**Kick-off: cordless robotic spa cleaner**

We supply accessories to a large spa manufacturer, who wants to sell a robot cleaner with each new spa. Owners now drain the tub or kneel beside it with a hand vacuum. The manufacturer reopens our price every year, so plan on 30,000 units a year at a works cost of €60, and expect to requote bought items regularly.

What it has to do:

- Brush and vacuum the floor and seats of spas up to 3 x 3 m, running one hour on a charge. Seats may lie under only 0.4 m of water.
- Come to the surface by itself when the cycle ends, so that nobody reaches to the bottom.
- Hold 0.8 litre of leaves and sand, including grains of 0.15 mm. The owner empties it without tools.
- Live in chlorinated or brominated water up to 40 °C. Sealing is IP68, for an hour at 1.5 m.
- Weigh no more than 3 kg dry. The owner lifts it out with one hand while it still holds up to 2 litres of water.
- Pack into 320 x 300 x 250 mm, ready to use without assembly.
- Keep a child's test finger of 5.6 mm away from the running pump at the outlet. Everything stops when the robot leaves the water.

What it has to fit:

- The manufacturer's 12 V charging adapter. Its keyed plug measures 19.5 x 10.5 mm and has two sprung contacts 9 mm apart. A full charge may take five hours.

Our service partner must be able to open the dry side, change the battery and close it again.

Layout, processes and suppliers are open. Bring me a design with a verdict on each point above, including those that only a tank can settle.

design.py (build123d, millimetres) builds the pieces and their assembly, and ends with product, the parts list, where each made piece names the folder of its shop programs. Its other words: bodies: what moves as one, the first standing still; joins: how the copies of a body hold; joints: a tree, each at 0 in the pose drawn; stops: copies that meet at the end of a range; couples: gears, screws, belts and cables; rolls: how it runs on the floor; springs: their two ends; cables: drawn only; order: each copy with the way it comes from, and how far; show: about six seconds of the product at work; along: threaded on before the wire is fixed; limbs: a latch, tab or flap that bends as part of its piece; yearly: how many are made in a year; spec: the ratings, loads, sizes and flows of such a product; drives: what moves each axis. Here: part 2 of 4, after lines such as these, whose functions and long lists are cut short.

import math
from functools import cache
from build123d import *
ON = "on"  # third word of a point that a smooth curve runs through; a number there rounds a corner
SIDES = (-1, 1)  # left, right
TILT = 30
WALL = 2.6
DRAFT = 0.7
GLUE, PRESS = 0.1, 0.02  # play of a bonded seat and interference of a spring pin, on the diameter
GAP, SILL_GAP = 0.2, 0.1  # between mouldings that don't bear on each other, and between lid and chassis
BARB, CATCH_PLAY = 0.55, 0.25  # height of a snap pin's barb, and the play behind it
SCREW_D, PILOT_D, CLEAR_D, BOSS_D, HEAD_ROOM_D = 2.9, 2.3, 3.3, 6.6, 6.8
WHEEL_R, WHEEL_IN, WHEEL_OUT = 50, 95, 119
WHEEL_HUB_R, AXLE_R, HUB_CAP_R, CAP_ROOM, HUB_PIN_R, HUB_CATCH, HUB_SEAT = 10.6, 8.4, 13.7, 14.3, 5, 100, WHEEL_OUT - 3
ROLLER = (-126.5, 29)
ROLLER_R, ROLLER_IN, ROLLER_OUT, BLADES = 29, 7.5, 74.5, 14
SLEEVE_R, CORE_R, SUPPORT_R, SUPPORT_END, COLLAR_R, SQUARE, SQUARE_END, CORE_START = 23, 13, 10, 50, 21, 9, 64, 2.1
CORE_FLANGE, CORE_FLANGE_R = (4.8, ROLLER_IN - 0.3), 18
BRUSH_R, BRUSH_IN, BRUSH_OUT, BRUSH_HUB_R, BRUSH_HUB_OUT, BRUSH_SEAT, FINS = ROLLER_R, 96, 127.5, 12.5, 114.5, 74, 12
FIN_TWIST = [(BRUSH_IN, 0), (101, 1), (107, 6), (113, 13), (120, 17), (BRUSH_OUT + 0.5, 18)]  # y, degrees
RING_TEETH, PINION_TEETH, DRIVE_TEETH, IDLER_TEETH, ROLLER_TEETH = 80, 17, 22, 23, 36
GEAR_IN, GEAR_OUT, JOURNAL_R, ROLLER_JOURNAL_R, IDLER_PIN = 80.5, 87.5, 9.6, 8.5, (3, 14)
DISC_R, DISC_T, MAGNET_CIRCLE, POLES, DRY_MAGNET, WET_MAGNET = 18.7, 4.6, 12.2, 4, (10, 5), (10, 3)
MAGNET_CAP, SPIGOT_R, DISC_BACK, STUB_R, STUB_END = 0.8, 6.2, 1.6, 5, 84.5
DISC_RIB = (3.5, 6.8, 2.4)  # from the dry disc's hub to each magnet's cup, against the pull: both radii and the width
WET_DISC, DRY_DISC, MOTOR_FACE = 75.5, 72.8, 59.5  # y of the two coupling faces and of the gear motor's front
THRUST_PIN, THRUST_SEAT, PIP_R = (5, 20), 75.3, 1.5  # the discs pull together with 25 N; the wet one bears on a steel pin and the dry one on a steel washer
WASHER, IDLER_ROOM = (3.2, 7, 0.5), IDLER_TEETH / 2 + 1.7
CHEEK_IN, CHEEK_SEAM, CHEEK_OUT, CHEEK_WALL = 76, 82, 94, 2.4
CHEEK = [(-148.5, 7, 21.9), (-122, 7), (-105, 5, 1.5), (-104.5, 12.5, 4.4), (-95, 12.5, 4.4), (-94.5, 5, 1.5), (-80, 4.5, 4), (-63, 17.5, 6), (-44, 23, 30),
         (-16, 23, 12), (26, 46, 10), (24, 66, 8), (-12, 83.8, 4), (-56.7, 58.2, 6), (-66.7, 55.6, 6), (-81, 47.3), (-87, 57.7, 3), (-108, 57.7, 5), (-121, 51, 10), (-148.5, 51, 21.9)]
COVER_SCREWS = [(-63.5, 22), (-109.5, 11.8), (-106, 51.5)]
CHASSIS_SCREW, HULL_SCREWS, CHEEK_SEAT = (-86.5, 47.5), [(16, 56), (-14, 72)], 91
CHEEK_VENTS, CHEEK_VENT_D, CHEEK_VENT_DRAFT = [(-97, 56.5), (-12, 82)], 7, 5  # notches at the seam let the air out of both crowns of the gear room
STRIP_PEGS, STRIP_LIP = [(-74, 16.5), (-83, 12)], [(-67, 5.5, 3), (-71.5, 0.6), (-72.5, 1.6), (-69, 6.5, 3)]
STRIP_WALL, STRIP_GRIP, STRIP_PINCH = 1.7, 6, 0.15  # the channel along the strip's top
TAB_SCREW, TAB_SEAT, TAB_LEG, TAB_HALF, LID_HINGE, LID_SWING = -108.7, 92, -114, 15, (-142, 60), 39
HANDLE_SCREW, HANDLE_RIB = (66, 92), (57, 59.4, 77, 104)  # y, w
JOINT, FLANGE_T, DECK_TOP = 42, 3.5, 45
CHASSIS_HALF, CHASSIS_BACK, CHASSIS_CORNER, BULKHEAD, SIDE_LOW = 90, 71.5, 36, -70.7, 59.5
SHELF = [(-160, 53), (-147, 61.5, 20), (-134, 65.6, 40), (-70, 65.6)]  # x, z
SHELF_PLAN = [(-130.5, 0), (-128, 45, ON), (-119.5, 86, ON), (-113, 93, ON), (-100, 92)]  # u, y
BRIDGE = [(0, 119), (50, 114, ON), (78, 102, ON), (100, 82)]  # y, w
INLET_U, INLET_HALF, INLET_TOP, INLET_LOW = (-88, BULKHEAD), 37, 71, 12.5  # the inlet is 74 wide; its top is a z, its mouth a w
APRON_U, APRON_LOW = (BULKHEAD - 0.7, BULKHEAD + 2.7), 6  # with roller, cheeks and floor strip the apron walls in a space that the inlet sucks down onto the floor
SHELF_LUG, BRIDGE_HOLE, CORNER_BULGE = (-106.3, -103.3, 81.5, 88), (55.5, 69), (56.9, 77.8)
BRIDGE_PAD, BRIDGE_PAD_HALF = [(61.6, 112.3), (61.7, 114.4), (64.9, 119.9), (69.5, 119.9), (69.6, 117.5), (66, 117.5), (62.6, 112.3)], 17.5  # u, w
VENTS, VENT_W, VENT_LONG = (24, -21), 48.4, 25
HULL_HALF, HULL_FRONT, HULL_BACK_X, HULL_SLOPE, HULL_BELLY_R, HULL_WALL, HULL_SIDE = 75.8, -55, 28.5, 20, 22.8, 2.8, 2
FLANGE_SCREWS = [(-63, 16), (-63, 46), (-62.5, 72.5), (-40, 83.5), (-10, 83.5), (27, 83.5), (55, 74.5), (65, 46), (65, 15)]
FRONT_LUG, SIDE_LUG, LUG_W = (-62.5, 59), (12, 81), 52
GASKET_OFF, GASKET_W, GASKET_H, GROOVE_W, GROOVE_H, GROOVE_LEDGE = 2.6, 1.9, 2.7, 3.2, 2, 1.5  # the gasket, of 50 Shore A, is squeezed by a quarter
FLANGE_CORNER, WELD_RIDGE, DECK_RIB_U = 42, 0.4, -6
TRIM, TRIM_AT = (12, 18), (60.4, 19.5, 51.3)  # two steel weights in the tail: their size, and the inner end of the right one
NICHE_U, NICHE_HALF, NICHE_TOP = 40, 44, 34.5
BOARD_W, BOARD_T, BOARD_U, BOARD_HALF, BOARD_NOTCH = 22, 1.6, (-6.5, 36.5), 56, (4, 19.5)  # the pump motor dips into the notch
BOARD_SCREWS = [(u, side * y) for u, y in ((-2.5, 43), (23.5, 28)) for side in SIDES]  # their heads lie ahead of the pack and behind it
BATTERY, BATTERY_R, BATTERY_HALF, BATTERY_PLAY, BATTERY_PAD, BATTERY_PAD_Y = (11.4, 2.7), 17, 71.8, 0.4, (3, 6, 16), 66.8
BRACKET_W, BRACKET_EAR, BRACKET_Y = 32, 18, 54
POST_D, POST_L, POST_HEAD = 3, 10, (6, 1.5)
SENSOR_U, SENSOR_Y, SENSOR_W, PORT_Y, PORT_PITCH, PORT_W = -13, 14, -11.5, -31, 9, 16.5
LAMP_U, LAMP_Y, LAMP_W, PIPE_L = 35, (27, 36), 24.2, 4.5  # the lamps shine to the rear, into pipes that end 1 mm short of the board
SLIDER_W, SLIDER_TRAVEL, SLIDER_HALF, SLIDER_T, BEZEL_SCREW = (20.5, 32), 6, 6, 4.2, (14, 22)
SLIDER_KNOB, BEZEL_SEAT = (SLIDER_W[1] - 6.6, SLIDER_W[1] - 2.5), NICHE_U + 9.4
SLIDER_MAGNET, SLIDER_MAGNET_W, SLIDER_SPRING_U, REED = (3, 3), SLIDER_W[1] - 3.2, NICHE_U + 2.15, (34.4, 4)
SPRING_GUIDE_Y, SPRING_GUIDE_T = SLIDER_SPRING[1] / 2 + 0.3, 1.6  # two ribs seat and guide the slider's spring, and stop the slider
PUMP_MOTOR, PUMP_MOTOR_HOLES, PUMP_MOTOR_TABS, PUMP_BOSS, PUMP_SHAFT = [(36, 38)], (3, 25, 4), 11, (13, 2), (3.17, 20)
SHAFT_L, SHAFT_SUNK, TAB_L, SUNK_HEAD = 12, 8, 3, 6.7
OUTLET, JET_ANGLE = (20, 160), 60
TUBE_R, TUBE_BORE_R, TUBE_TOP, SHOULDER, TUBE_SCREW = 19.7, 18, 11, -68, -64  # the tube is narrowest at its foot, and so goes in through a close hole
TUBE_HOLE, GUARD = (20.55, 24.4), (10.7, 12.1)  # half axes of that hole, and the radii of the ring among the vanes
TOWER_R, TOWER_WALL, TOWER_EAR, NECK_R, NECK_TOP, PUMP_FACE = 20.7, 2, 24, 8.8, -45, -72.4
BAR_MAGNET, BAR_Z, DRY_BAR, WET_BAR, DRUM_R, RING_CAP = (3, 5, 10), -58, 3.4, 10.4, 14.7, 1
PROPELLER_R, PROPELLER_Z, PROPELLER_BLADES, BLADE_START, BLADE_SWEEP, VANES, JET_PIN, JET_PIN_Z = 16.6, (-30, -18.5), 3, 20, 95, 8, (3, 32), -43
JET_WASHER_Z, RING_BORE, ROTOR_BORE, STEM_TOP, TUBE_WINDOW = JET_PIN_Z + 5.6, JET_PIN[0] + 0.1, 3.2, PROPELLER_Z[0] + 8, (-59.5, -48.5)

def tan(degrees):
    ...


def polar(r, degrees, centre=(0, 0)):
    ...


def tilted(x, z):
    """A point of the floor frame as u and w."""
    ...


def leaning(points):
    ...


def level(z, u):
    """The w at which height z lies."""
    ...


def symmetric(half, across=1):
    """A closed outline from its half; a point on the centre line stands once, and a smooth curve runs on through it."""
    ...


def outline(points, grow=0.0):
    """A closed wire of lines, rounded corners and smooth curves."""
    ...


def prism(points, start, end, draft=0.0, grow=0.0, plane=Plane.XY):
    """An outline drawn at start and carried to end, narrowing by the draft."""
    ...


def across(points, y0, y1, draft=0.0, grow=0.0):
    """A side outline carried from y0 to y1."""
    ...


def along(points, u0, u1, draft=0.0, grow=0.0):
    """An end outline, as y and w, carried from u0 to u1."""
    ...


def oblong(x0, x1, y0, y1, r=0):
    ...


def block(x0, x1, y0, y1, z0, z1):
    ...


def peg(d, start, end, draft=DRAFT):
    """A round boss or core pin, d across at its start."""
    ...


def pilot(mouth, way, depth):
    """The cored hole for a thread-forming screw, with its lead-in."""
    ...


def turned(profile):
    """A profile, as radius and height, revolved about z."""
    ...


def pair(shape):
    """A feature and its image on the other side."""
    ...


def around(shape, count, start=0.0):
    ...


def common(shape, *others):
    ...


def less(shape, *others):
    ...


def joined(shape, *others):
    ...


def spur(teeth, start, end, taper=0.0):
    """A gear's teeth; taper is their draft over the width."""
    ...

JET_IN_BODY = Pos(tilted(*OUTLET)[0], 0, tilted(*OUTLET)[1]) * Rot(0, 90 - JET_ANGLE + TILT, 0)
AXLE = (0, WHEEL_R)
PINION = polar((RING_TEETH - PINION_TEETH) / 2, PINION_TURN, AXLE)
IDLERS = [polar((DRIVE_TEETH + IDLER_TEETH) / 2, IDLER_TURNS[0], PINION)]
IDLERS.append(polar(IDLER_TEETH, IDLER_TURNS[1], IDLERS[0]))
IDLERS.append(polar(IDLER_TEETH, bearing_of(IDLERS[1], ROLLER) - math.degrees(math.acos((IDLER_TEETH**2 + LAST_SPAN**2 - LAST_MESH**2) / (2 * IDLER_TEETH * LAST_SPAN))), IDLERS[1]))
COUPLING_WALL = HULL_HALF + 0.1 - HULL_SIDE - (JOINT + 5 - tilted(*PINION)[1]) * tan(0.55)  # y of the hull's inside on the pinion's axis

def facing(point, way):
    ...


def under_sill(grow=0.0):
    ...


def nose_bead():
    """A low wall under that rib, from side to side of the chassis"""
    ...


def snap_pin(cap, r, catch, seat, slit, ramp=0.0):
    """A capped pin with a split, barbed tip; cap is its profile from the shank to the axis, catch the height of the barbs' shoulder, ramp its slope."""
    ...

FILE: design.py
def make_hub_pin():
    """Its barbs slope behind, so that a hard pull on the wheel draws it out."""
    seat = HUB_SEAT
    cap = [(HUB_PIN_R, seat), (HUB_CAP_R, seat), (HUB_CAP_R - 0.1, seat + 2.6, 0.8), (8.8, seat + 3.1), (4.4, seat + 1.7), (3.8, seat + 1.7), (3.6, seat + 1.4), (0, seat + 1.4)]
    return snap_pin(cap, HUB_PIN_R, HUB_CATCH - CATCH_PLAY, seat, 14, 0.45)


def square(side):
    return oblong(-side / 2, side / 2, -side / 2, side / 2, 0.8)


def make_roller_brush():
    """A bladed sleeve on spokes round an inner sleeve."""
    middle = (ROLLER_IN + ROLLER_OUT) / 2
    blade = [(SLEEVE_R - 1, -1.3), (ROLLER_R, -0.75), (ROLLER_R, 0.75), (SLEEVE_R - 1, 1.3)]
    half = 180 / BLADES
    cell = [polar(CORE_R + 2, 3.4 - half), polar(SLEEVE_R - 2, 2.2 - half), polar(SLEEVE_R - 2, half - 2.2), polar(CORE_R + 2, half - 3.4)]
    with BuildPart() as brush:
        for end in (ROLLER_IN, ROLLER_OUT):
            add([peg(2 * SLEEVE_R, (0, 0, middle), (0, 0, end), 0.55), *around(prism(blade, middle, end, 0.55), BLADES)])
        for end in (ROLLER_IN - 1, ROLLER_OUT + 1):
            add(around(prism(cell, middle, end, -0.55, -0.3), BLADES, half), mode=Mode.SUBTRACT)
        add(peg(2 * CORE_R + 0.5, (0, 0, ROLLER_IN - 1), (0, 0, ROLLER_OUT + 1), 0.55), mode=Mode.SUBTRACT)
    return brush.part


def make_roller_core():
    """It runs on the support tube; its ribs bite into the brush, and its square socket takes the side brush's stub."""
    near, far = CORE_START, CHEEK_IN - 0.5
    with BuildPart() as core:
        add([peg(2 * CORE_R + 0.85, (0, 0, CORE_FLANGE[0]), (0, 0, end), 0.55) for end in (near, far)])
        add(peg(2 * CORE_FLANGE_R, (0, 0, CORE_FLANGE[0]), (0, 0, CORE_FLANGE[1])))
        add(around(peg(2.55, (CORE_R - 0.4, 0, CORE_FLANGE[0]), (CORE_R - 0.4, 0, far - 4), 0.55), BLADES // 2, 180))
        add(less(peg(2 * SUPPORT_R + 1.5, (0, 0, near - 1), (0, 0, SQUARE_END - 2), 0.55), peg(BOSS_D, (0, 0, SUPPORT_END + 3), (0, 0, SQUARE_END), -DRAFT)), mode=Mode.SUBTRACT)
        add(less(peg(2 * SUPPORT_R + 0.4, (0, 0, SQUARE_END), (0, 0, far + 1), -DRAFT), prism(square(SQUARE + 4.2), SQUARE_END - 1, far + 2, DRAFT)), mode=Mode.SUBTRACT)
        add(prism(square(SQUARE), SQUARE_END, far + 1, -0.55, -0.2), mode=Mode.SUBTRACT)
        add(pilot((0, 0, SQUARE_END), (0, 0, -1), 13), mode=Mode.SUBTRACT)
    return core.part


def make_roller_support():
    """One tube under both roller halves, with a collar between them."""
    half = [(SUPPORT_R - 2, 0), (COLLAR_R, 0), (COLLAR_R - 0.2, 1.4, 0.8), (14, 1.4), (13.5, 1.8), (SUPPORT_R + 0.55, 1.8), (SUPPORT_R + 0.1, SUPPORT_END - 0.6), (SUPPORT_R - 0.4, SUPPORT_END), (SUPPORT_R - 1.5, SUPPORT_END)]
    with BuildPart() as support:
        with BuildSketch(Plane.XZ):
            add(Face(outline(half)))
        revolve(axis=Axis.Z)
        mirror(about=Plane.XY)
    return support.part


def twisted(section, twist, hand=1):
    """A section that turns as it is carried along z; twist gives heights and angles."""
    return Solid.make_loft([Pos(0, 0, z) * Rot(0, 0, hand * turn) * outline(section) for z, turn in twist])


def fin_room(rise=0.0, wider=0.0):
    """The room that the fins of a side brush sweep."""
    edge = [(BRUSH_R - 0.4 + wider, BRUSH_OUT - 1.5), (BRUSH_R - 1.5, BRUSH_OUT), (21, BRUSH_OUT - 3.5), (BRUSH_HUB_R - 0.6, BRUSH_HUB_OUT - 0.6), (0, BRUSH_HUB_OUT - 0.6)]
    return turned([(0, BRUSH_IN + 0.3 - wider), (BRUSH_R + wider, BRUSH_IN + 0.3 - wider), *((r, z + rise) for r, z in edge)])


def side_brush(hand):
    """Twelve twisted fins round a hub; its square stub goes through the roller gear into the roller."""
    fin = twisted([(BRUSH_HUB_R - 1.5, -1.05), (BRUSH_R + 2, -0.5), (BRUSH_R + 2, 0.5), (BRUSH_HUB_R - 1.5, 1.05)], FIN_TWIST, hand)
    with BuildPart() as brush:
        add(turned([(0, CHEEK_OUT + 0.4), (8, CHEEK_OUT + 0.4), (9, BRUSH_IN), (BRUSH_HUB_R + 0.2, BRUSH_IN), (BRUSH_HUB_R, BRUSH_HUB_OUT, 0.6), (0, BRUSH_HUB_OUT)]))
        add(around(common(fin, fin_room()), FINS))
        add(prism(square(SQUARE), BRUSH_IN, SQUARE_END, 0.55, 0.05))
        add(turned([(0, BRUSH_SEAT), (3.1, BRUSH_SEAT), (3.3, 97.5), (5, 99), (5.2, 101), (7.4, 102.5), (7.6, 104.5), (9.9, 106), (10.3, BRUSH_HUB_OUT + 1), (0, BRUSH_HUB_OUT + 1)]), mode=Mode.SUBTRACT)
        add(peg(CLEAR_D, (0, 0, BRUSH_SEAT + 1), (0, 0, SQUARE_END - 1)), mode=Mode.SUBTRACT)
    return brush.part


def make_left_side_brush():
    return side_brush(1)


def make_right_side_brush():
    return side_brush(-1)


# ---------------------------------------------------------------- gear train
def magnet_pockets(magnet, face, way, grow=0.0):
    d, thick = magnet
    return around(peg(d + GLUE + grow, (MAGNET_CIRCLE, 0, face - way), (MAGNET_CIRCLE, 0, face + way * thick), 0), POLES)


def make_drive_pinion():
    """The wet half of the coupling, the gear for the idlers, a journal in the cover and the pinion in the wheel's ring gear.
    It turns on the thrust pin, clear of the hull's stub, and the pip in its bore runs on the pin's end."""
    pip, bore, face = THRUST_SEAT + THRUST_PIN[1], THRUST_PIN[0] / 2 + 0.1, WET_DISC + MAGNET_CAP
    with BuildPart() as pinion:
        add(peg(2 * DISC_R, (0, 0, face), (0, 0, WET_DISC + DISC_T)))
        add(spur(DRIVE_TEETH, WET_DISC + DISC_T, GEAR_OUT, 0.1))
        add(peg(2 * JOURNAL_R, (0, 0, GEAR_OUT), (0, 0, CHEEK_OUT + 0.6)))
        add(spur(PINION_TEETH, CHEEK_OUT + 0.6, CHEEK_OUT + 8.6, 0.1))
        add(magnet_pockets(WET_MAGNET, face, 1), mode=Mode.SUBTRACT)
        add(peg(2 * SPIGOT_R, (0, 0, face), (0, 0, WET_DISC), 0))
        add(turned([(0, WET_DISC - 1), (STUB_R + 0.45, WET_DISC - 1), (STUB_R + 0.3, STUB_END + 0.5), (bore + 0.4, STUB_END + 0.5), (bore + 0.06, STUB_END + 1),
                    (bore - 0.05, pip + 0.5), (PIP_R + 0.5, pip + 0.5), (PIP_R, pip), (0, pip)]), mode=Mode.SUBTRACT)
        # it is cored from the outer end, round the bush
        add(turned([(0, pip + 2.3), (bore + 1.4, pip + 2.3, 0.6), (bore + 1.6, GEAR_OUT), (bore + 2.8, GEAR_OUT), (bore + 3.1, CHEEK_OUT + 10), (0, CHEEK_OUT + 10)]), mode=Mode.SUBTRACT)
    return pinion.part


def make_pinion_cap():
    """Bonded over its whole face with the epoxy that beds the magnets, it shuts them off from the water."""
    with BuildPart() as cap:
        with BuildSketch(Plane.XY.offset(WET_DISC)):
            Circle(DISC_R)
            Circle(SPIGOT_R + GLUE / 2, mode=Mode.SUBTRACT)
        extrude(amount=MAGNET_CAP)
    return cap.part


def make_coupling_disc():
    """The dry half. It slides on the motor's flatted shaft, and its collar runs in silicone grease on the wall washer, so that the motor carries no pull."""
    web, (bore, outside, thick) = DRY_DISC - DRY_MAGNET[1], WASHER
    collar = [(outside / 2, DRY_DISC), (outside / 2 - 0.1, COUPLING_WALL - thick), (bore / 2 + 0.1, COUPLING_WALL - thick), (bore / 2, DRY_DISC)]
    with BuildPart() as disc:
        add(peg(2 * DISC_R + 0.6, (0, 0, web), (0, 0, web - DISC_BACK)))
        add(around(peg(DRY_MAGNET[0] + 2.8, (MAGNET_CIRCLE, 0, web), (MAGNET_CIRCLE, 0, DRY_DISC)), POLES))
        add(turned([(0, MOTOR_FACE + 4.2), (4.4, MOTOR_FACE + 4.2), (4.5, web), (4.4, DRY_DISC), *collar, (0, DRY_DISC)]))
        add(around(prism(oblong(*DISC_RIB[:2], -DISC_RIB[2] / 2, DISC_RIB[2] / 2), web, DRY_DISC, DRAFT), POLES))
        add(less(peg(4.1, (0, 0, MOTOR_FACE), (0, 0, MOTOR_FACE + SHAFT_L + 0.3), 0), block(1.55, 3, -3, 3, 0, 100)), mode=Mode.SUBTRACT)
        add(magnet_pockets(DRY_MAGNET, DRY_DISC, -1), mode=Mode.SUBTRACT)
    return disc.part


def gear_web(teeth, hub_r):
    """The two ring-shaped hollows that leave a web in the middle of a gear."""
    middle, rim = (GEAR_IN + GEAR_OUT) / 2, teeth / 2 - 3.2
    return [turned([(hub_r + 0.1, middle + way), (rim - 0.1, middle + way), (rim, middle + 4.5 * way), (hub_r, middle + 4.5 * way)]) for way in SIDES]


def make_idler():
    with BuildPart() as idler:
        add(spur(IDLER_TEETH, GEAR_IN, GEAR_OUT))
        add(gear_web(IDLER_TEETH, 3.4), mode=Mode.SUBTRACT)
        with Locations((0, 0, GEAR_OUT)):
            CounterSinkHole(IDLER_PIN[0] / 2 + 0.1, IDLER_PIN[0] / 2 + 0.4)
    return idler.part


def make_roller_gear():
    """Its journals run in the cheek's case and cover."""
    with BuildPart() as gear:
        add(spur(ROLLER_TEETH, GEAR_IN, GEAR_OUT))
        add(gear_web(ROLLER_TEETH, ROLLER_JOURNAL_R + 0.7), mode=Mode.SUBTRACT)
        add([peg(2 * ROLLER_JOURNAL_R, (0, 0, GEAR_IN), (0, 0, CHEEK_IN - 0.4), 0.55), peg(2 * ROLLER_JOURNAL_R, (0, 0, GEAR_OUT), (0, 0, CHEEK_OUT + 0.3), 0.55)])
        add(prism(square(SQUARE), BRUSH_IN, CHEEK_IN - 1, 0.55, 0.12), mode=Mode.SUBTRACT)
    return gear.part


# ---------------------------------------------------------------- cheeks, as x, z and the distance from the centre plane
def stud(d, at, start, end, draft=DRAFT):
    return peg(d, (*at, start), (*at, end), draft)


def cheek_vents(grow=0.0):
    return [stud(CHEEK_VENT_D + 2 * grow, at, CHEEK_SEAM + 1, CHEEK_IN + CHEEK_WALL - grow, CHEEK_VENT_DRAFT) for at in CHEEK_VENTS]


def cheek_case():
    floor, post_top = CHEEK_IN + CHEEK_WALL, GEAR_OUT + 0.5
    with BuildPart() as case:
        add(prism(CHEEK, CHEEK_SEAM, CHEEK_IN, DRAFT))
        add([prism(CHEEK, CHEEK_SEAM + 1, floor, DRAFT, -CHEEK_WALL), stud(2 * IDLER_ROOM, IDLERS[1], floor, CHEEK_SEAM + 1, -DRAFT)], mode=Mode.SUBTRACT)
        add(cheek_vents(), mode=Mode.SUBTRACT)
        # wheel axle, with the shoulder that the hub pin snaps behind
        add(stud(2 * AXLE_R + 0.3, AXLE, floor, HUB_SEAT, 0.55))
        add(Pos(*AXLE) * turned([(0, 70), (6.6, 70), (6.1, HUB_CATCH), (HUB_PIN_R + 0.05, HUB_CATCH), (HUB_PIN_R + 0.2, 115), (HUB_PIN_R + 0.9, HUB_SEAT + 0.2), (0, HUB_SEAT + 0.2)]), mode=Mode.SUBTRACT)
        # gear seats
        add([stud(6.2, at, floor, GEAR_IN - 0.2) for at in IDLERS])
        add(stud(2 * ROLLER_JOURNAL_R + 3.2, ROLLER, floor, GEAR_IN - 0.2))
        add([stud(IDLER_PIN[0] + 0.1, at, GEAR_IN, CHEEK_IN + 1, 0) for at in IDLERS], mode=Mode.SUBTRACT)
        add([stud(2 * ROLLER_JOURNAL_R + 0.3, ROLLER, GEAR_IN, CHEEK_IN - 1), stud(2 * DISC_R + 1, PINION, floor + 0.1, CHEEK_IN - 1)], mode=Mode.SUBTRACT)
        # screw posts, and sockets that go over the hull's bosses
        add([stud(6.2, at, floor, post_top) for at in (*COVER_SCREWS, CHASSIS_SCREW)] + [stud(11, at, floor, post_top) for at in HULL_SCREWS])
        add([pilot((*at, post_top), (0, 0, -1), 10.8) for at in COVER_SCREWS], mode=Mode.SUBTRACT)
        add([stud(CLEAR_D + 0.2, at, post_top + 1, CHEEK_IN - 1, 0.55) for at in (CHASSIS_SCREW, *HULL_SCREWS)], mode=Mode.SUBTRACT)
        add([stud(BOSS_D + 0.7, at, CHEEK_IN - 1, post_top - 2) for at in HULL_SCREWS], mode=Mode.SUBTRACT)
        add([stud(4, at, floor + 0.1, CHEEK_IN - 1) for at in STRIP_PEGS], mode=Mode.SUBTRACT)
    return case.part

def gear_cover():
    ceiling, post_top = CHEEK_OUT - CHEEK_WALL, GEAR_OUT + 0.5
    screws = (*COVER_SCREWS, CHASSIS_SCREW, *HULL_SCREWS)
    with BuildPart() as cover:
        add(Solid.make_loft([Pos(0, 0, y) * outline(CHEEK, -inset) for y, inset in ((CHEEK_SEAM, 0), (CHEEK_OUT - 0.6, 0.14), (CHEEK_OUT, 0.7))], ruled=True))
        posts = [stud(8.4, at, post_top, ceiling + 1, -DRAFT) for at in screws]
        add([less(prism(CHEEK, CHEEK_SEAM - 1, ceiling, DRAFT, -CHEEK_WALL), *posts), stud(2 * IDLER_ROOM, IDLERS[1], ceiling, CHEEK_SEAM - 1, -DRAFT)], mode=Mode.SUBTRACT)
        add([stud(6.6, at, CHEEK_SEAM - 1, post_top) for at in (*COVER_SCREWS, CHASSIS_SCREW)] + [stud(11.4, at, CHEEK_SEAM - 1, post_top) for at in HULL_SCREWS], mode=Mode.SUBTRACT)
        add([stud(6.2, at, ceiling, GEAR_OUT + 0.2) for at in IDLERS])
        add([stud(2 * ROLLER_JOURNAL_R + 3.2, ROLLER, ceiling, GEAR_OUT + 0.2), stud(2 * JOURNAL_R + 3.6, PINION, ceiling, GEAR_OUT + 0.2)])
        # the guard that follows the tyre
        guard = [polar(WHEEL_R + 1.5, 171, AXLE), (*polar(WHEEL_R + 1.5, 190, AXLE), ON), polar(WHEEL_R + 1.5, 210, AXLE), polar(WHEEL_R + 3.5, 209, AXLE), (*polar(WHEEL_R + 3.5, 190, AXLE), ON), polar(WHEEL_R + 3.5, 171.5, AXLE)]
        add(prism(guard, CHEEK_OUT - 1, CHEEK_OUT + 3, 3))
        add([stud(IDLER_PIN[0] + 0.1, at, GEAR_OUT, IDLER_PIN[1] + CHEEK_IN + 1.4, 0) for at in IDLERS], mode=Mode.SUBTRACT)
        add([stud(2 * r + 0.3, at, GEAR_OUT, CHEEK_OUT + 1, 0.55) for r, at in ((ROLLER_JOURNAL_R, ROLLER), (JOURNAL_R, PINION), (AXLE_R + 0.1, AXLE))], mode=Mode.SUBTRACT)
        add([stud(6, at, CHEEK_OUT + 1, CHEEK_SEAT) for at in screws] + [stud(CLEAR_D, at, CHEEK_OUT, post_top - 1) for at in screws], mode=Mode.SUBTRACT)
    return cover.part


def make_left_cheek_case():
    return cheek_case()


def make_right_cheek_case():
    return mirror(cheek_case(), Plane.XY)


def make_left_gear_cover():
    return gear_cover()


def make_right_gear_cover():
    return mirror(gear_cover(), Plane.XY)


def make_floor_strip():
    """A soft lip behind the inlet, in the body frame. Its channel pinches the apron's edge from end to end, and the pegs on its end plates sit in the cheeks."""
    thinned = (85 - APRON_LOW) * tan(0.55) + STRIP_PINCH
    front, back, low, top, end = APRON_U[0] + thinned, APRON_U[1] - thinned, APRON_LOW, APRON_LOW + STRIP_GRIP, CHEEK_IN - 0.1
    channel = [(front - STRIP_WALL - 0.1, low - 1), (front - STRIP_WALL, top), (front - 0.4, top), (front - 0.05, top - 1), (front, low), (back, low), (back + 0.05, top - 1), (back + 0.4, top),
               (back + STRIP_WALL, top), (back + STRIP_WALL + 0.1, low - STRIP_WALL), (front + 0.4, low - STRIP_WALL - 0.8)]
    plate = [(front - 1, top - 0.4), (front - 1, low - 2), *leaning([(-68, 5.8), (-71.9, 1), (-78.5, 4, 1), (-88, 12.5, 2.5), (-74, 22, 3)])]
    with BuildPart() as strip:
        add(across([*leaning(STRIP_LIP), *channel], -end, end))
        add(pair(common(across(plate, end - 4, end), prism(oblong(-110, -60, end - 3.3, 90), -10, 20, DRAFT))))
        add([p for u, w in leaning(STRIP_PEGS) for p in pair(peg(3.8, (u, end - 1, w), (u, CHEEK_IN + CHEEK_WALL, w), 0))])
    return strip.part


# ---------------------------------------------------------------- chassis
def chassis_plan():
    return [(-112, -CHASSIS_HALF), (CHASSIS_BACK, -CHASSIS_HALF, CHASSIS_CORNER), (CHASSIS_BACK, CHASSIS_HALF, CHASSIS_CORNER), (-112, CHASSIS_HALF)]


def over_shelf(drop=0.0):
    return across(leaning([(x, z - drop, *r) for x, z, *r in SHELF] + [(SHELF[-1][0], 140), (-160, 140)]), -100, 100)


def inlet_plan():
    return oblong(*INLET_U, -INLET_HALF, INLET_HALF, 3)


def under_height(z):
    return across(leaning([(-200, z), (100, z), (100, -60), (-200, -60)]), -120, 120)


def tube_hole(grow=0.0):
    """The oval in the rear wall through which the thrust tube leaves."""
    u, w = tilted(*OUTLET)
    centre = w + (CHASSIS_BACK - 1.8 - u) * tan(90 - JET_ANGLE)
    oval = Plane.YZ.offset(CHASSIS_BACK - 5) * Pos(0, centre) * Wire([Edge.make_ellipse(TUBE_HOLE[0] + grow, TUBE_HOLE[1] + grow)])
    return Solid.extrude(Face(oval), (30, 0, 0))


def chassis_room(wall=WALL):
    """The inside under the rear bridge and the rear plate."""
    return common(prism(chassis_plan(), DECK_TOP - 30, 130, DRAFT, 30 * tan(DRAFT) - wall), under_sill(-SILL_GAP - wall), along(symmetric([*BRIDGE, (100, 0)], 0), -140, 90, grow=-wall))


def chassis_mouth(grow=0.0):
    """The opening for the canister; it widens upward from the lugs."""
    side = CHASSIS_HALF - WALL - (LUG_W + 1 - DECK_TOP) * tan(DRAFT)
    return prism(symmetric([(-135, side), (33, side, 4), (44, 68, 30), (55.5, 30, 80), (55.5, 0)]), 40, 135, -0.55, grow - (LUG_W - 39) * tan(0.55))


def inlet_bore(grow=0.0, short=0.0):
    """The inside of the inlet, down to its slanted mouth."""
    slant = across([(-100, 0), (-100, INLET_LOW + 2), (BULKHEAD - 0.5, INLET_LOW), (-60, INLET_LOW), (-60, 0)], -50, 50)
    return less(prism(inlet_plan(), 95, 2, 0.55, 0.75 + grow), Pos(0, 0, short) * slant), slant


def vents(grow=0.0, out=1):
    return [across(oblong(u - VENT_LONG / 2, u + VENT_LONG / 2, VENT_W - 1.8, VENT_W + 1.4), CHASSIS_HALF - 3.2, CHASSIS_HALF + out, -2, grow - 0.15) for u in VENTS]


def boss_hollow(grow=0.0):
    """It cores the hanging boss for a cheek's screw out from above."""
    u, w = tilted(*CHASSIS_SCREW)
    return prism(oblong(u - 1.3, u + 2.6, 66.2, CHEEK_IN - 2.2, 0.8), w + 3 - grow, 75, -DRAFT, grow - 0.1)


def make_chassis():
    screw_u, screw_w = tilted(*CHASSIS_SCREW)
    shelf_plan = symmetric([*SHELF_PLAN, (-98, CHASSIS_HALF - 1.5), (BULKHEAD + 1, CHASSIS_HALF - 1.5), (BULKHEAD + 1, 0)])
    shelf_top, (bore, slant) = SHELF[-1][1], inlet_bore()
    with BuildPart() as chassis:
        # side walls up to the sill, rear plate, bridge and rear wall
        add(common(prism(chassis_plan(), DECK_TOP, 130, DRAFT), under_sill(-SILL_GAP), along(symmetric([*BRIDGE, (100, 0)], 0), -140, 90)))
        add([across(BRIDGE_PAD, -BRIDGE_PAD_HALF, BRIDGE_PAD_HALF), *pair(peg(12, (*CORNER_BULGE, DECK_TOP), (*CORNER_BULGE, 69), 6))])
        add([chassis_room(), chassis_mouth(), *pair(peg(2.2, (*BRIDGE_HOLE, 95), (*BRIDGE_HOLE, 112), 0))], mode=Mode.SUBTRACT)
        add(across([(BULKHEAD, 30), (BULKHEAD, level(SIDE_LOW, BULKHEAD)), (-125, level(SIDE_LOW, -125)), (-125, 30)], -100, 100), mode=Mode.SUBTRACT)
        add(along([(-20, 94), (0, 103.5, 30), (20, 94)], 52, 62), mode=Mode.SUBTRACT)
        # front shelf with the bead on which the lid's rib closes, the bulkhead and apron behind it, and the inlet
        add(less(common(prism(shelf_plan, 35, 100, DRAFT, 0.5), over_shelf(WALL)), over_shelf()))
        add(common(nose_bead(), over_shelf(1), under_sill(-SILL_GAP)))
        add(pair(common(prism(oblong(*SHELF_LUG, 0.8), 76, 85.3, 3), over_shelf(1))))
        add(common(prism(oblong(*APRON_U, -CHEEK_IN, CHEEK_IN), 85, APRON_LOW, 0.55), under_height(shelf_top)))
        add(common(prism(oblong(BULKHEAD, BULKHEAD + 2.1, 1.5 - CHASSIS_HALF, CHASSIS_HALF - 1.5), 60, JOINT, DRAFT), under_height(shelf_top)))
        add(less(common(prism(inlet_plan(), 85, INLET_LOW - 1, 0.55, 2.7), under_height(shelf_top - 1)), slant))
        add(less(common(prism(inlet_plan(), 50, 90, DRAFT, 2.5), under_height(INLET_TOP)), under_height(shelf_top - 1.2)))
        add(bore, mode=Mode.SUBTRACT)
        add(prism(oblong(TAB_LEG - 2.3, TAB_LEG + 5.2, -TAB_HALF, TAB_HALF, 0.3), 70, 95, -DRAFT), mode=Mode.SUBTRACT)
        add(pair(common(prism(oblong(TAB_LEG - 3, TAB_LEG + 6, TAB_HALF + 0.3, TAB_HALF + 2.8, 0.6), 72, 87, DRAFT), over_shelf(1))))
        # lugs for the screws into the deck, and for those from the cheeks
        add(pair(prism(oblong(BULKHEAD + 1, FRONT_LUG[0] + 4.5, FRONT_LUG[1] - 5, FRONT_LUG[1] + 5, 1), LUG_W, LUG_W + 2)))
        add(pair(prism(oblong(SIDE_LUG[0] - 5, SIDE_LUG[0] + 5, SIDE_LUG[1] - 4.5, CHASSIS_HALF - 1, 1.5), LUG_W, LUG_W + 2)))
        add([hole for at in (FRONT_LUG, SIDE_LUG) for hole in pair(peg(CLEAR_D, (*at, LUG_W + 3), (*at, LUG_W - 1)))], mode=Mode.SUBTRACT)
        add(pair(common(prism(oblong(screw_u - 3.6, BULKHEAD + 1, 64, CHEEK_IN + 0.2), 65, screw_w - 3, DRAFT), under_height(shelf_top - 1))))
        add(pair(boss_hollow()), mode=Mode.SUBTRACT)
        add(pair(pilot((screw_u, CHEEK_IN - 0.1, screw_w), (0, -1, 0), 9)), mode=Mode.SUBTRACT)
        # drain slots, the hole for the thrust tube and the bosses for the handle
        add([slot for vent in vents() for slot in pair(vent)], mode=Mode.SUBTRACT)
        add(tube_hole(), mode=Mode.SUBTRACT)
        y, w = HANDLE_SCREW
        add(pair(less(peg(BOSS_D + 0.4, (CHASSIS_BACK - 9, y, w), (CHASSIS_BACK + 6, y, w)), chassis_room(1.2))))
        add(pair(pilot((CHASSIS_BACK + 6, y, w), (-1, 0, 0), 8.2)), mode=Mode.SUBTRACT)
    return chassis.part


# ---------------------------------------------------------------- dry housing
def hull_plan():
    back = (HULL_BACK_X + JOINT * math.sin(math.radians(TILT))) / math.cos(math.radians(TILT))
    return [(HULL_FRONT, -HULL_HALF, 6), (back, -HULL_HALF, 24), (back, HULL_HALF, 24), (HULL_FRONT, HULL_HALF, 6)]


def flange_plan(corner=CHASSIS_CORNER):
    return [(BULKHEAD + 2.3, -CHASSIS_HALF, 2), (CHASSIS_BACK, -CHASSIS_HALF, corner), (CHASSIS_BACK, CHASSIS_HALF, corner), (BULKHEAD + 2.3, CHASSIS_HALF, 2)]


def hull_side(inset=0.0):
    """The hull's side outline: an upright rear wall, and a belly that rises to the rear from under the couplings."""
    touch = polar(HULL_BELLY_R, HULL_SLOPE - 90, PINION)
    belly = lambda x: tilted(x, touch[1] + (x - touch[0]) * tan(HULL_SLOPE))
    (u0, w0), (u1, w1) = belly(-40), belly(HULL_BACK_X)
    nose = (HULL_FRONT + 0.7, w0 + (w1 - w0) * (HULL_FRONT + 0.7 - u0) / (u1 - u0))
    return across([(HULL_FRONT - 0.1, 60), (*nose, HULL_BELLY_R), (u1, w1, 10), (hull_plan()[1][0] + 18 * tan(TILT), 60)], -100, 100, grow=-inset)


def niche(grow=0.0):
    """The recess in the rear wall for the slider, the lamps and the charge port."""
    return along(oblong(-NICHE_HALF, NICHE_HALF, -20, NICHE_TOP, 0), NICHE_U, 90, -DRAFT) if not grow else prism(oblong(NICHE_U, 90, -NICHE_HALF - 0.2, NICHE_HALF + 0.2, 2), NICHE_TOP + grow, -20, -DRAFT, grow)


def hull_room(share=1.0):
    """The inside of the hull, or all that lies within that share of its walls."""
    return less(common(prism(hull_plan(), JOINT + 5, -30, 0.55, 0.1 - HULL_SIDE * share), hull_side(HULL_WALL * share)), niche(HULL_SIDE * share))


def gasket_ring(width, start, end, draft=0.0):
    return less(prism(hull_plan(), start, end, draft, GASKET_OFF + width / 2), prism(hull_plan(), start, end, -draft, GASKET_OFF - width / 2))


POSTS = [((SENSOR_U, side * SENSOR_Y, SENSOR_W), (0, 0, -1)) for side in SIDES] + [((NICHE_U + 3, PORT_Y + side * PORT_PITCH / 2, PORT_W), (1, 0, 0)) for side in SIDES]
LAMPS = [(NICHE_U + 2, y, LAMP_W) for y in LAMP_Y]


def make_hull():
    pinion_u, pinion_w = tilted(*PINION)
    slider_low = SLIDER_W[0] - SLIDER_TRAVEL - 5
    with BuildPart() as hull:
        add(common(prism(hull_plan(), JOINT - 1, -30, 0.55), hull_side()))
        add(niche(), mode=Mode.SUBTRACT)
        add(prism(flange_plan(FLANGE_CORNER), JOINT, JOINT - FLANGE_T, DRAFT))
        # at both ends a ledge under the groove ties the flange to the wall
        under_flange = JOINT - FLANGE_T, JOINT - FLANGE_T - GROOVE_LEDGE
        add(common(prism(hull_plan(), *under_flange, 2, GASKET_OFF + GROOVE_W / 2 + 0.2), prism(oblong(-80, 80, 2 - HULL_HALF, HULL_HALF - 2), *under_flange, 2)))
        # rear: keyed shroud of the charge port, lamp bosses, the slider's channel and the bosses for its bezel
        port = [(PORT_Y - 10, PORT_W - 5.5, 4), (PORT_Y + 10, PORT_W - 5.5, 4), (PORT_Y + 10, PORT_W + 5.5, 0.5), (PORT_Y - 10, PORT_W + 5.5, 0.5)]
        add(along(port, NICHE_U - 4, NICHE_U + 8, DRAFT, 1.7))
        add(along(port, NICHE_U + 0.6, NICHE_U + 9, -DRAFT), mode=Mode.SUBTRACT)
        add([peg(7, (NICHE_U - 1, y, w), (u, y, w)) for u, y, w in [*LAMPS, *(at for at, _ in POSTS[2:])]])
        channel = oblong(-SLIDER_HALF - 0.2, SLIDER_HALF + 0.2, slider_low, SLIDER_W[1])
        add(along(oblong(-SLIDER_HALF - 1.8, SLIDER_HALF + 1.8, slider_low - 1.6, NICHE_TOP + 1), NICHE_U - 4, NICHE_U + SLIDER_T + 0.3, DRAFT))
        guide = oblong(SPRING_GUIDE_Y, SPRING_GUIDE_Y + SPRING_GUIDE_T, 0, SLIDER_W[0] - SLIDER_TRAVEL)
        add(less(along(channel, NICHE_U, NICHE_U + 8, -0.55), *pair(along(guide, NICHE_U - 1, NICHE_U + SLIDER_T + 0.3, 0.55))), mode=Mode.SUBTRACT)
        add(pair(peg(BOSS_D, (NICHE_U - 1, *BEZEL_SCREW), (NICHE_U + 6, *BEZEL_SCREW))))
        add(pair(pilot((NICHE_U + 6, *BEZEL_SCREW), (-1, 0, 0), 6.6)), mode=Mode.SUBTRACT)
        # inside: cradles and end stops for the battery, bosses for the sensor posts
        cradle = less(prism(oblong(BATTERY[0] - 15, BATTERY[0] + 22, 42, 43.9), -30, BATTERY[1] - 2, 0.55), peg(2 * BATTERY_R + 0.1, (BATTERY[0], 40, BATTERY[1]), (BATTERY[0], 46, BATTERY[1]), 0))
        end_stop = prism(oblong(BATTERY[0] - 1, BATTERY[0] + 1, BATTERY_HALF + BATTERY_PLAY, HULL_HALF + 2), -30, BATTERY[1] + 6, 0.55, 0.2)
        wells = [peg(12.4, (u, y, -30), (u, y, w + 2)) for (u, y, w), _ in POSTS[:2]] + [peg(7, (u, y, w), (u, y, w + 6)) for (u, y, w), _ in POSTS[:2]]
        add(less(hull_room(), *pair(cradle), *pair(end_stop), *wells), mode=Mode.SUBTRACT)
        add(gasket_ring(GROOVE_W, JOINT + 0.5, JOINT - GROOVE_H, 2), mode=Mode.SUBTRACT)
        add([hole for at in FLANGE_SCREWS for hole in pair(peg(CLEAR_D + 0.1, (*at, JOINT + 1), (*at, JOINT - 5)))], mode=Mode.SUBTRACT)
        # sides: the thin wall of each coupling with the stub that holds the thrust pin, and the bosses for the cheeks
        add(pair(peg(2 * DISC_R + 1.4, (pinion_u, HULL_HALF + 1, pinion_w), (pinion_u, WET_DISC - 0.6, pinion_w))), mode=Mode.SUBTRACT)
        pin = THRUST_PIN[0] / 2
        stub = turned([(0, WET_DISC - 1), (STUB_R, WET_DISC - 1), (STUB_R - 0.2, STUB_END, 0.4), (pin + 0.5, STUB_END), (pin + 0.12, STUB_END - 0.5), (pin + 0.03, THRUST_SEAT), (0, THRUST_SEAT)])
        add(pair(facing((pinion_u, 0, pinion_w), (0, 1, 0)) * stub))
        for u, w in (tilted(*at) for at in HULL_SCREWS):
            add(pair(peg(BOSS_D + 0.3, (u, HULL_HALF - 1, w), (u, GEAR_OUT - 1.5, w))))
            add(pair(pilot((u, GEAR_OUT - 1.5, w), (0, -1, 0), 9.4)), mode=Mode.SUBTRACT)
        # seats of the posts and light pipes
        add([peg(8.4, (u, y, -30), (u, y, w)) for (u, y, w), _ in POSTS[:2]], mode=Mode.SUBTRACT)
        add([peg(POST_D + 0.1, Vector(at) + Vector(way), Vector(at) - Vector(way) * 7, 0) for at, way in POSTS], mode=Mode.SUBTRACT)
        add([peg(4.1, (u + 1, y, w), (u - 6, y, w), 0) for u, y, w in LAMPS], mode=Mode.SUBTRACT)
    return hull.part


def make_gasket():
    with BuildPart() as gasket:
        add(gasket_ring(GASKET_W, JOINT - GROOVE_H, JOINT - GROOVE_H + GASKET_H))
    return gasket.part


TOWER_PLAN = [(-45, 23, 6), (-22, 34.8, 10), (0, 35.2), (17, 34.9, 3), (17, 24.7, 1), (54.5, 24.1, 3)]  # its flange, as u and y


def pods(inset=0.0):
    """Two air chambers in the rear corners."""
    plan = [(20, 39, 4), (38, 27, 4), (54, 27, 3), (54, 62, 12), (40, 73.5, 8), (20, 73.5, 5)]
    side = [(19, 30), (19, DECK_TOP + 2), (33, 80, 6), (70, 80), (70, 30)]
    return pair(common(prism(plan, JOINT + 1 - inset, 90, 2, -inset), across(side, 0, 90, grow=-inset)))


BRACKET_SCREWS = [(tilted(*PINION)[0] + way * BRACKET_EAR, side * BRACKET_Y) for side in SIDES for way in SIDES]


def weld_ring(outer, inner, start, end, draft=0.0):
    """A band that runs round under the tower's flange, between two distances from its edge."""
    return less(prism(symmetric(TOWER_PLAN), start, end, draft, -outer), prism(symmetric(TOWER_PLAN), start, end, -draft, -inner))


def make_deck(ridge=0.0):
    """The hull's cover and the floor of the suction chamber; motors and board hang under it.
    It is moulded with an energy director in a shallow trap; the tower's ultrasonic weld melts the one into the other."""
    with BuildPart() as deck:
        add(prism(flange_plan(), JOINT, DECK_TOP))
        add(pods())
        add(pods(2), mode=Mode.SUBTRACT)
        # a rib from screw to screw keeps the deck flat on the gasket, locates the chassis and throttles its drain slots; a fence locates the tower's flange
        add(less(prism(flange_plan(), DECK_TOP - 1, LUG_W - 0.6, DRAFT, -WALL - 0.25), prism(flange_plan(), DECK_TOP - 1, LUG_W, -DRAFT, -WALL - 2.25)))
        add(less(prism(symmetric(TOWER_PLAN), DECK_TOP - 1, DECK_TOP + 1.2, 2, 1.6), prism(symmetric(TOWER_PLAN), DECK_TOP, DECK_TOP + 2, -2, 0.1)))
        add(prism(symmetric([(-40, 17, 8), (-17, 30.5, 8), (14, 30.5, 1), (14, 21.2, 1), (50.5, 21.2, 2)]), JOINT - 1, DECK_TOP + 1), mode=Mode.SUBTRACT)
        add(pair(prism(oblong(DECK_RIB_U - 0.9, DECK_RIB_U + 0.9, 36, CHASSIS_HALF - 4), DECK_TOP - 1, DECK_TOP + 2, 2)))
        if ridge:
            add(weld_ring(0.75, 2.45, DECK_TOP, DECK_TOP - 0.4 * ridge), mode=Mode.SUBTRACT)
            add(weld_ring(1.2, 2, DECK_TOP - 0.4 * ridge, DECK_TOP + ridge, 30))
        (u, y, w), (d, long) = TRIM_AT, TRIM
        for share in (0.2, 0.8):
            saddle = prism(oblong(u - d / 2 + 1, u + d / 2 + 1, y + share * long - 0.8, y + share * long + 0.8), DECK_TOP - 1, w - 2, DRAFT)
            add(pair(less(saddle, peg(d + GLUE, (u, y, w), (u, y + long, w), 0))))
        for at in FLANGE_SCREWS:
            add(pair(peg(BOSS_D, (*at, DECK_TOP - 1), (*at, JOINT + 9.6))))
            add(pair(pilot((*at, JOINT), (0, 0, 1), 8)), mode=Mode.SUBTRACT)
        for at in (FRONT_LUG, SIDE_LUG):
            add(pair(peg(BOSS_D, (*at, DECK_TOP - 1), (*at, LUG_W))))
            add(pair(pilot((*at, LUG_W), (0, 0, -1), 8.2)), mode=Mode.SUBTRACT)
        for at, low in [(at, BOARD_W + BOARD_T) for at in BOARD_SCREWS] + [(at, BRACKET_W) for at in BRACKET_SCREWS]:
            add(peg(BOSS_D, (*at, JOINT + 1), (*at, low)))
            add(pilot((*at, low), (0, 0, 1), JOINT - low), mode=Mode.SUBTRACT)
        # two fingers squeeze the battery's foam pads by a third
        finger = oblong(BATTERY[0] - 5, BATTERY[0] + 5, BATTERY_PAD_Y - 1.2, BATTERY_PAD_Y + 1.2)
        add(pair(prism(finger, JOINT + 1, BATTERY[1] + BATTERY_R + BATTERY_PAD[0] * 2 / 3, DRAFT)))
    return deck.part


def make_motor_bracket():
    """A plate for the gear motor's face, with two ears under the deck; on the centre of the coupling."""
    top = BRACKET_W - tilted(*PINION)[1]
    with BuildPart() as bracket:
        add(across([(-14, -13, 8), (14, -13, 8), (BRACKET_EAR + 3, top - 4), (BRACKET_EAR + 3, top), (-BRACKET_EAR - 3, top), (-BRACKET_EAR - 3, top - 4)], MOTOR_FACE, MOTOR_FACE + WALL))
        add(common(across(oblong(-BRACKET_EAR - 3, BRACKET_EAR + 3, top - WALL - 0.05, top + 1), MOTOR_FACE, BRACKET_Y - 4, 0.55), block(-30, 30, 0, 70, 0, top)))
        add([peg(d, (x, MOTOR_FACE - 1, 0), (x, MOTOR_FACE + 4, 0), 0) for d, x in ((7.1, 0), (3.4, -8.5), (3.4, 8.5))], mode=Mode.SUBTRACT)
        add([peg(CLEAR_D, (way * BRACKET_EAR, BRACKET_Y, top - 3), (way * BRACKET_EAR, BRACKET_Y, top + 1), 0) for way in SIDES], mode=Mode.SUBTRACT)
    return bracket.part


def make_contact_post():
    """A water sensor post or a charge contact; it is potted in the hull."""
    with BuildPart() as post:
        with BuildSketch(Plane.XZ):
            add(Face(outline([(0, -POST_L), (POST_D / 2, -POST_L, 0.3), (POST_D / 2, 0), (POST_HEAD[0] / 2, 0), (POST_HEAD[0] / 2, POST_HEAD[1], 0.6), (0, POST_HEAD[1])])))
        revolve(axis=Axis.Z)
    return post.part


def make_light_pipe():
    """A straight plug that leads the light of a lamp at the board's edge out through the rear wall."""
    with BuildPart() as pipe:
        add(turned([(0, -PIPE_L), (1.97, -PIPE_L), (2.02, 0), (3, 0), (2.95, 1.5, 0.5), (0, 1.5)]))
    return pipe.part


def make_slider():
    low, high = SLIDER_W
    with BuildPart() as slider:
        add(along(oblong(-SLIDER_HALF, SLIDER_HALF, low, high, 0.5), NICHE_U + 0.1, NICHE_U + SLIDER_T + 0.1, DRAFT))
        add(along(oblong(-4, 4, *SLIDER_KNOB, 0.8), NICHE_U + SLIDER_T, NICHE_U + 13, 2))
        add(peg(SLIDER_MAGNET[0] + GLUE, (NICHE_U, 0, SLIDER_MAGNET_W), (NICHE_U + 0.2 + SLIDER_MAGNET[1], 0, SLIDER_MAGNET_W), 0), mode=Mode.SUBTRACT)
    return slider.part


def make_switch_bezel():
    y, w = BEZEL_SCREW
    face, low, high = NICHE_U + 6, SLIDER_W[0] - SLIDER_TRAVEL - 6.5, SLIDER_W[1] + 1.5
    with BuildPart() as bezel:
        add(along(symmetric([(SLIDER_HALF + 2, high, 1), (y + 4, w + 4, 2), (y + 4, w - 4, 2), (SLIDER_HALF + 2, low, 1)], 0), face, face + 1.6))
        add(along(oblong(-SLIDER_HALF - 1.6, SLIDER_HALF + 1.6, low + 0.4, high - 0.4, 0.5), face + 0.5, NICHE_U + SLIDER_T + 0.3))
        add(along(oblong(-4.3, 4.3, SLIDER_KNOB[0] - SLIDER_TRAVEL - 0.3, SLIDER_KNOB[1] + 0.3, 0.8), NICHE_U, face + 3, DRAFT), mode=Mode.SUBTRACT)
        add(pair(peg(BOSS_D, (face + 1, y, w), (BEZEL_SEAT, y, w), 2)))
        add(pair(peg(CLEAR_D, (face - 1, y, w), (BEZEL_SEAT + 1, y, w), 0)), mode=Mode.SUBTRACT)
    return bezel.part


# ---------------------------------------------------------------- jet pump; z runs up the jet, -x is its front
def from_body(shape):
    return JET_IN_BODY.inverse() * shape


def tower_body(inset=0.0):
    """The barrel round the pump motor, with a shoulder on each side for the mount's screws."""
    top = SHOULDER - inset
    return joined(peg(2 * (TOWER_R - inset), (0, 0, top), (0, 0, -135), -0.55), prism(oblong(-7.5, 7.5, -TOWER_EAR - 6.2, TOWER_EAR + 6.2, 6), top, -135, -0.55, -inset))


def make_motor_tower():
    """It closes the deck over the pump motor. The coupling acts through the thin wall of its neck."""
    with BuildPart() as tower:
        add(common(tower_body(), from_body(block(-80, 80, -50, 50, DECK_TOP + 1, 120))))
        add(from_body(prism(symmetric(TOWER_PLAN), DECK_TOP, DECK_TOP + 2)))
        # the trough in which the thrust tube lies
        add(common(peg(2 * TUBE_R + 5, (0, 0, SHOULDER - 2), (0, 0, -20), -0.55), from_body(block(-80, 80, -50, 50, 0, DECK_TOP + 1))))
        add(peg(2 * TUBE_R + 1.2, (0, 0, SHOULDER), (0, 0, -20), -0.55), mode=Mode.SUBTRACT)
        add(peg(2 * TOWER_R, (0, 0, SHOULDER - 2), (0, 0, SHOULDER), 0))
        add(less(block(-30, -8, -30, 30, SHOULDER - 7, SHOULDER + 1), peg(2 * TOWER_R - 0.8, (0, 0, SHOULDER - 7), (0, 0, SHOULDER + 1))), mode=Mode.SUBTRACT)
        # neck, seat of the propeller's pin, spigot for the tube with the boss for its screw
        add(turned([(0, SHOULDER - 1), (NECK_R + 0.25, SHOULDER - 1), (NECK_R, NECK_TOP, 1), (3.5, NECK_TOP), (3.4, JET_WASHER_Z), (0, JET_WASHER_Z)]))
        add(turned([(TUBE_BORE_R - 2, SHOULDER - 1), (TUBE_BORE_R - 0.1, SHOULDER - 1), (TUBE_BORE_R - 0.2, SHOULDER + 7), (TUBE_BORE_R - 0.7, SHOULDER + 7.6), (TUBE_BORE_R - 1.9, SHOULDER + 7.6)]))
        add(prism(oblong(1 - TUBE_BORE_R, 0.6 - NECK_R, -3.2, 3.2), SHOULDER - 1, SHOULDER + 7.4, DRAFT))
        add(pilot((0.1 - TUBE_BORE_R, 0, TUBE_SCREW), (1, 0, 0), 8.3), mode=Mode.SUBTRACT)
        add(peg(JET_PIN[0] + GLUE, (0, 0, JET_PIN_Z), (0, 0, JET_PIN_Z + 7), 0), mode=Mode.SUBTRACT)
        add(pair(peg(BOSS_D, (0, TOWER_EAR, SHOULDER - 1), (0, TOWER_EAR, SHOULDER + 7.5))))
        add(tower_body(TOWER_WALL), mode=Mode.SUBTRACT)
        add(peg(2 * NECK_R - 2, (0, 0, SHOULDER - 3), (0, 0, NECK_TOP - 1.2), 0.55), mode=Mode.SUBTRACT)
        add(pair(pilot((0, TOWER_EAR, SHOULDER - TOWER_WALL), (0, 0, 1), 8)), mode=Mode.SUBTRACT)
    return tower.part


def make_pump_mount():
    """It carries the pump motor on two countersunk screws. It bears on the tower's shoulder all round, and its spigot centres it in the neck."""
    seat = SHOULDER - TOWER_WALL
    with BuildPart() as mount:
        with BuildSketch(Plane.XY.offset(PUMP_FACE)):
            Circle(TOWER_R - TOWER_WALL - 0.4)
            SlotCenterToCenter(2 * TOWER_EAR, 7.4, rotation=90)
            with Locations((0, -TOWER_EAR), (0, TOWER_EAR)):
                Circle(CLEAR_D / 2, mode=Mode.SUBTRACT)
        extrude(amount=seat - PUMP_FACE)
        with Locations(*[(side * PUMP_MOTOR_HOLES[1] / 2, 0, seat) for side in SIDES]):
            CounterSinkHole(PUMP_MOTOR_HOLES[0] / 2 + 0.1, SUNK_HEAD / 2, counter_sink_angle=90)
        add(peg(2 * NECK_R - 2.15, (0, 0, seat), (0, 0, seat + 1.5)))
        add(peg(PUMP_BOSS[0] + 0.1, (0, 0, PUMP_FACE), (0, 0, seat + 2), -DRAFT), mode=Mode.SUBTRACT)
    return mount.part

def make_gap_pad():
    """Injected round the fitted motor, it cures without pressing on it, and leads its heat to the tower's wetted wall."""
    r, long = PUMP_MOTOR[0][0] / 2, PUMP_MOTOR[0][1]
    with BuildPart() as pad:
        add(common(tower_body(TOWER_WALL + 0.02), block(-TOWER_R, -6, -TOWER_R, TOWER_R, PUMP_FACE - long + 2, PUMP_FACE - 2)))
        add([peg(2 * r, (0, 0, PUMP_FACE), (0, 0, PUMP_FACE - long), 0), from_body(block(-80, 80, -50, 50, 0, DECK_TOP))], mode=Mode.SUBTRACT)
    return pad.part


def make_pump_rotor(stock=0.0):
    """The dry half of the radial coupling: it is bonded on 16 mm of the shaft, and four bar magnets lie bonded in its grooves. The bore is moulded with stock and drilled."""
    thick, wide, long = BAR_MAGNET
    with BuildPart() as rotor:
        add(turned([(ROTOR_BORE / 2 - 2 * stock, PUMP_FACE + 4), (3.4, PUMP_FACE + 4), (3.5, BAR_Z - 1.5), (6.45, BAR_Z - 1.5), (6.3, BAR_Z + long), (ROTOR_BORE / 2 - stock, BAR_Z + long)]))
        add(around(prism(oblong(DRY_BAR, 8, -wide / 2, wide / 2), BAR_Z, BAR_Z + long + 1, -0.6, 0.02), POLES), mode=Mode.SUBTRACT)
    return rotor.part


def propeller_flat(grow=0.0):
    return block(2.6 + grow, 5, -5, 5, PROPELLER_Z[0], 0)


def ring_hollows(start, end, grow=0.0):
    """They core the drum out between the magnets."""
    inner, outer = NECK_R + 1.8, DRUM_R - 1.3
    hollow = [polar(inner, -20), polar(outer, -24), (outer, 0, ON), polar(outer, 24), polar(inner, 20), (inner, 0, ON)]
    return around(prism(hollow, start, end, DRAFT, grow), POLES, 180 / POLES)


def make_propeller_ring(stock=0.0):
    """The wet half, a smooth drum: it turns on the pin and its washer round the tower's neck, and its flatted stem carries the propeller. The bore is moulded with stock and drilled."""
    thick, wide, long = BAR_MAGNET
    top, sole = BAR_Z + long + 1, JET_WASHER_Z + WASHER[2]
    with BuildPart() as ring:
        add(turned([(NECK_R + 0.55, BAR_Z), (DRUM_R, BAR_Z), (DRUM_R - 0.15, top, 1), (NECK_R + 2.4, NECK_TOP + 2), (6, JET_PIN_Z + 7), (4.4, PROPELLER_Z[0]), (3.5, PROPELLER_Z[0]), (3.5, STEM_TOP),
                    (RING_BORE / 2 - 2 * stock, STEM_TOP), (RING_BORE / 2 - stock, sole), (3.9, sole), (4.2, JET_PIN_Z + 4.5), (NECK_R + 0.4, NECK_TOP + 0.8)]))
        add(propeller_flat(), mode=Mode.SUBTRACT)
        add(around(prism(oblong(WET_BAR, WET_BAR + thick, -wide / 2, wide / 2), BAR_Z + long, BAR_Z - 1, -0.55, 0.02), POLES), mode=Mode.SUBTRACT)
        add(ring_hollows(BAR_Z, BAR_Z + long), mode=Mode.SUBTRACT)
    return ring.part


def make_ring_cap():
    """Bonded over its whole face with the epoxy that beds the magnets, it shuts them off from the water; four plugs centre it."""
    with BuildPart() as cap:
        with BuildSketch(Plane.XY.offset(BAR_Z - RING_CAP)):
            Circle(DRUM_R)
            Circle(NECK_R + 0.55, mode=Mode.SUBTRACT)
        extrude(amount=RING_CAP)
        add(ring_hollows(BAR_Z, BAR_Z + 0.8, -GLUE / 2))
    return cap.part


BLADE_TWIST = [(PROPELLER_Z[0] + 0.5 + (PROPELLER_Z[1] - PROPELLER_Z[0] - 2.5) * k / 4, BLADE_SWEEP * k / 4) for k in range(5)]


def make_propeller():
    """Its blades are right-handed, with a pitch of 34 mm."""
    blade = Solid.make_loft([Rot(0, 0, turn) * (Plane.XZ * outline(oblong(4.5, PROPELLER_R, z, z + 1.5))) for z, turn in BLADE_TWIST])
    with BuildPart() as propeller:
        add(peg(11.6, (0, 0, PROPELLER_Z[0]), (0, 0, PROPELLER_Z[1])))
        add(around(blade, PROPELLER_BLADES, BLADE_START))
        add(less(peg(7 + GLUE, (0, 0, STEM_TOP), (0, 0, PROPELLER_Z[0] - 1), -0.55), propeller_flat(GLUE / 2)), mode=Mode.SUBTRACT)
        add(peg(JET_PIN[0] + 0.5, (0, 0, STEM_TOP), (0, 0, PROPELLER_Z[1])), mode=Mode.SUBTRACT)
    return propeller.part


def tube_ports(grow):
    """Two rows of oval inlets over a row of windows, as the core pins that form them: from the front and from both sides."""
    rows = (-34, -42)
    front = [oblong(y - 4.6, y + 4.6, z - 3, z + 3, 2.9) for y in (-6.2, 6.2) for z in rows] + [oblong(y - 3.4, y + 3.4, *TUBE_WINDOW, 1) for y in (-7.4, 7.4)]
    side = [oblong(x - half, x + half, z - 3, z + 3, 2.9) for x, half in ((-10, 3.1), (0, 4.6), (10, 3.1)) for z in rows] + [oblong(x - 5.9, x + 5.9, *TUBE_WINDOW, 1) for x in (-7.1, 7.1)]
    return [along(port, -26, -12, grow=grow) for port in front], [across(port, 26, 10.5, grow=grow) for port in side]


def past_outlet():
    """All that lies beyond the tube, whose upper lip runs on as far as the chassis' rear wall."""
    return common(from_body(block(CHASSIS_BACK - 0.8, 160, -60, 60, 0, 200)), block(-60, 60, -60, 60, 0, 60))


def make_thrust_tube(stock=0.0):
    """The shroud of the propeller; its vanes straighten the jet and hold the top of the pin, and with their ring they keep a 5.6 mm finger out. The toolmaker leaves stock round the inlets."""
    vane_low = PROPELLER_Z[1] + 4
    with BuildPart() as tube:
        add(turned([(TUBE_BORE_R + 0.3, SHOULDER), (TUBE_R, SHOULDER), (TUBE_R + (TUBE_TOP - SHOULDER) * tan(0.55), TUBE_TOP), (TUBE_BORE_R - 0.45, TUBE_TOP), (TUBE_BORE_R - 0.9, vane_low), (TUBE_BORE_R, SHOULDER + 0.6)]))
        add(past_outlet(), mode=Mode.SUBTRACT)
        add(around(prism(oblong(2.6, TUBE_BORE_R + 0.4, -0.8, 0.8), vane_low, -3, DRAFT), VANES, 180 / VANES))
        add(less(peg(2 * GUARD[1], (0, 0, vane_low), (0, 0, -6)), peg(2 * GUARD[0], (0, 0, vane_low), (0, 0, -5), -DRAFT)))
        add(turned([(0, PROPELLER_Z[1] + 0.4), (3.5, PROPELLER_Z[1] + 0.4), (3.6, vane_low), (3.4, -9, 2), (0, -8)]))
        add(peg(JET_PIN[0] + 0.3, (0, 0, PROPELLER_Z[1]), (0, 0, JET_PIN_Z + JET_PIN[1] + 0.4)), mode=Mode.SUBTRACT)
        front, side = tube_ports(-stock)
        add(front + [port for one_side in side for port in pair(one_side)], mode=Mode.SUBTRACT)
        add([peg(CLEAR_D, (-26, 0, TUBE_SCREW), (-15, 0, TUBE_SCREW), 0), peg(6.2, (-26, 0, TUBE_SCREW), (0.25 - TUBE_R, 0, TUBE_SCREW), 0)], mode=Mode.SUBTRACT)
    return tube.part


# ---------------------------------------------------------------- canister
BASKET_BOTTOM = INLET_TOP + 0.1
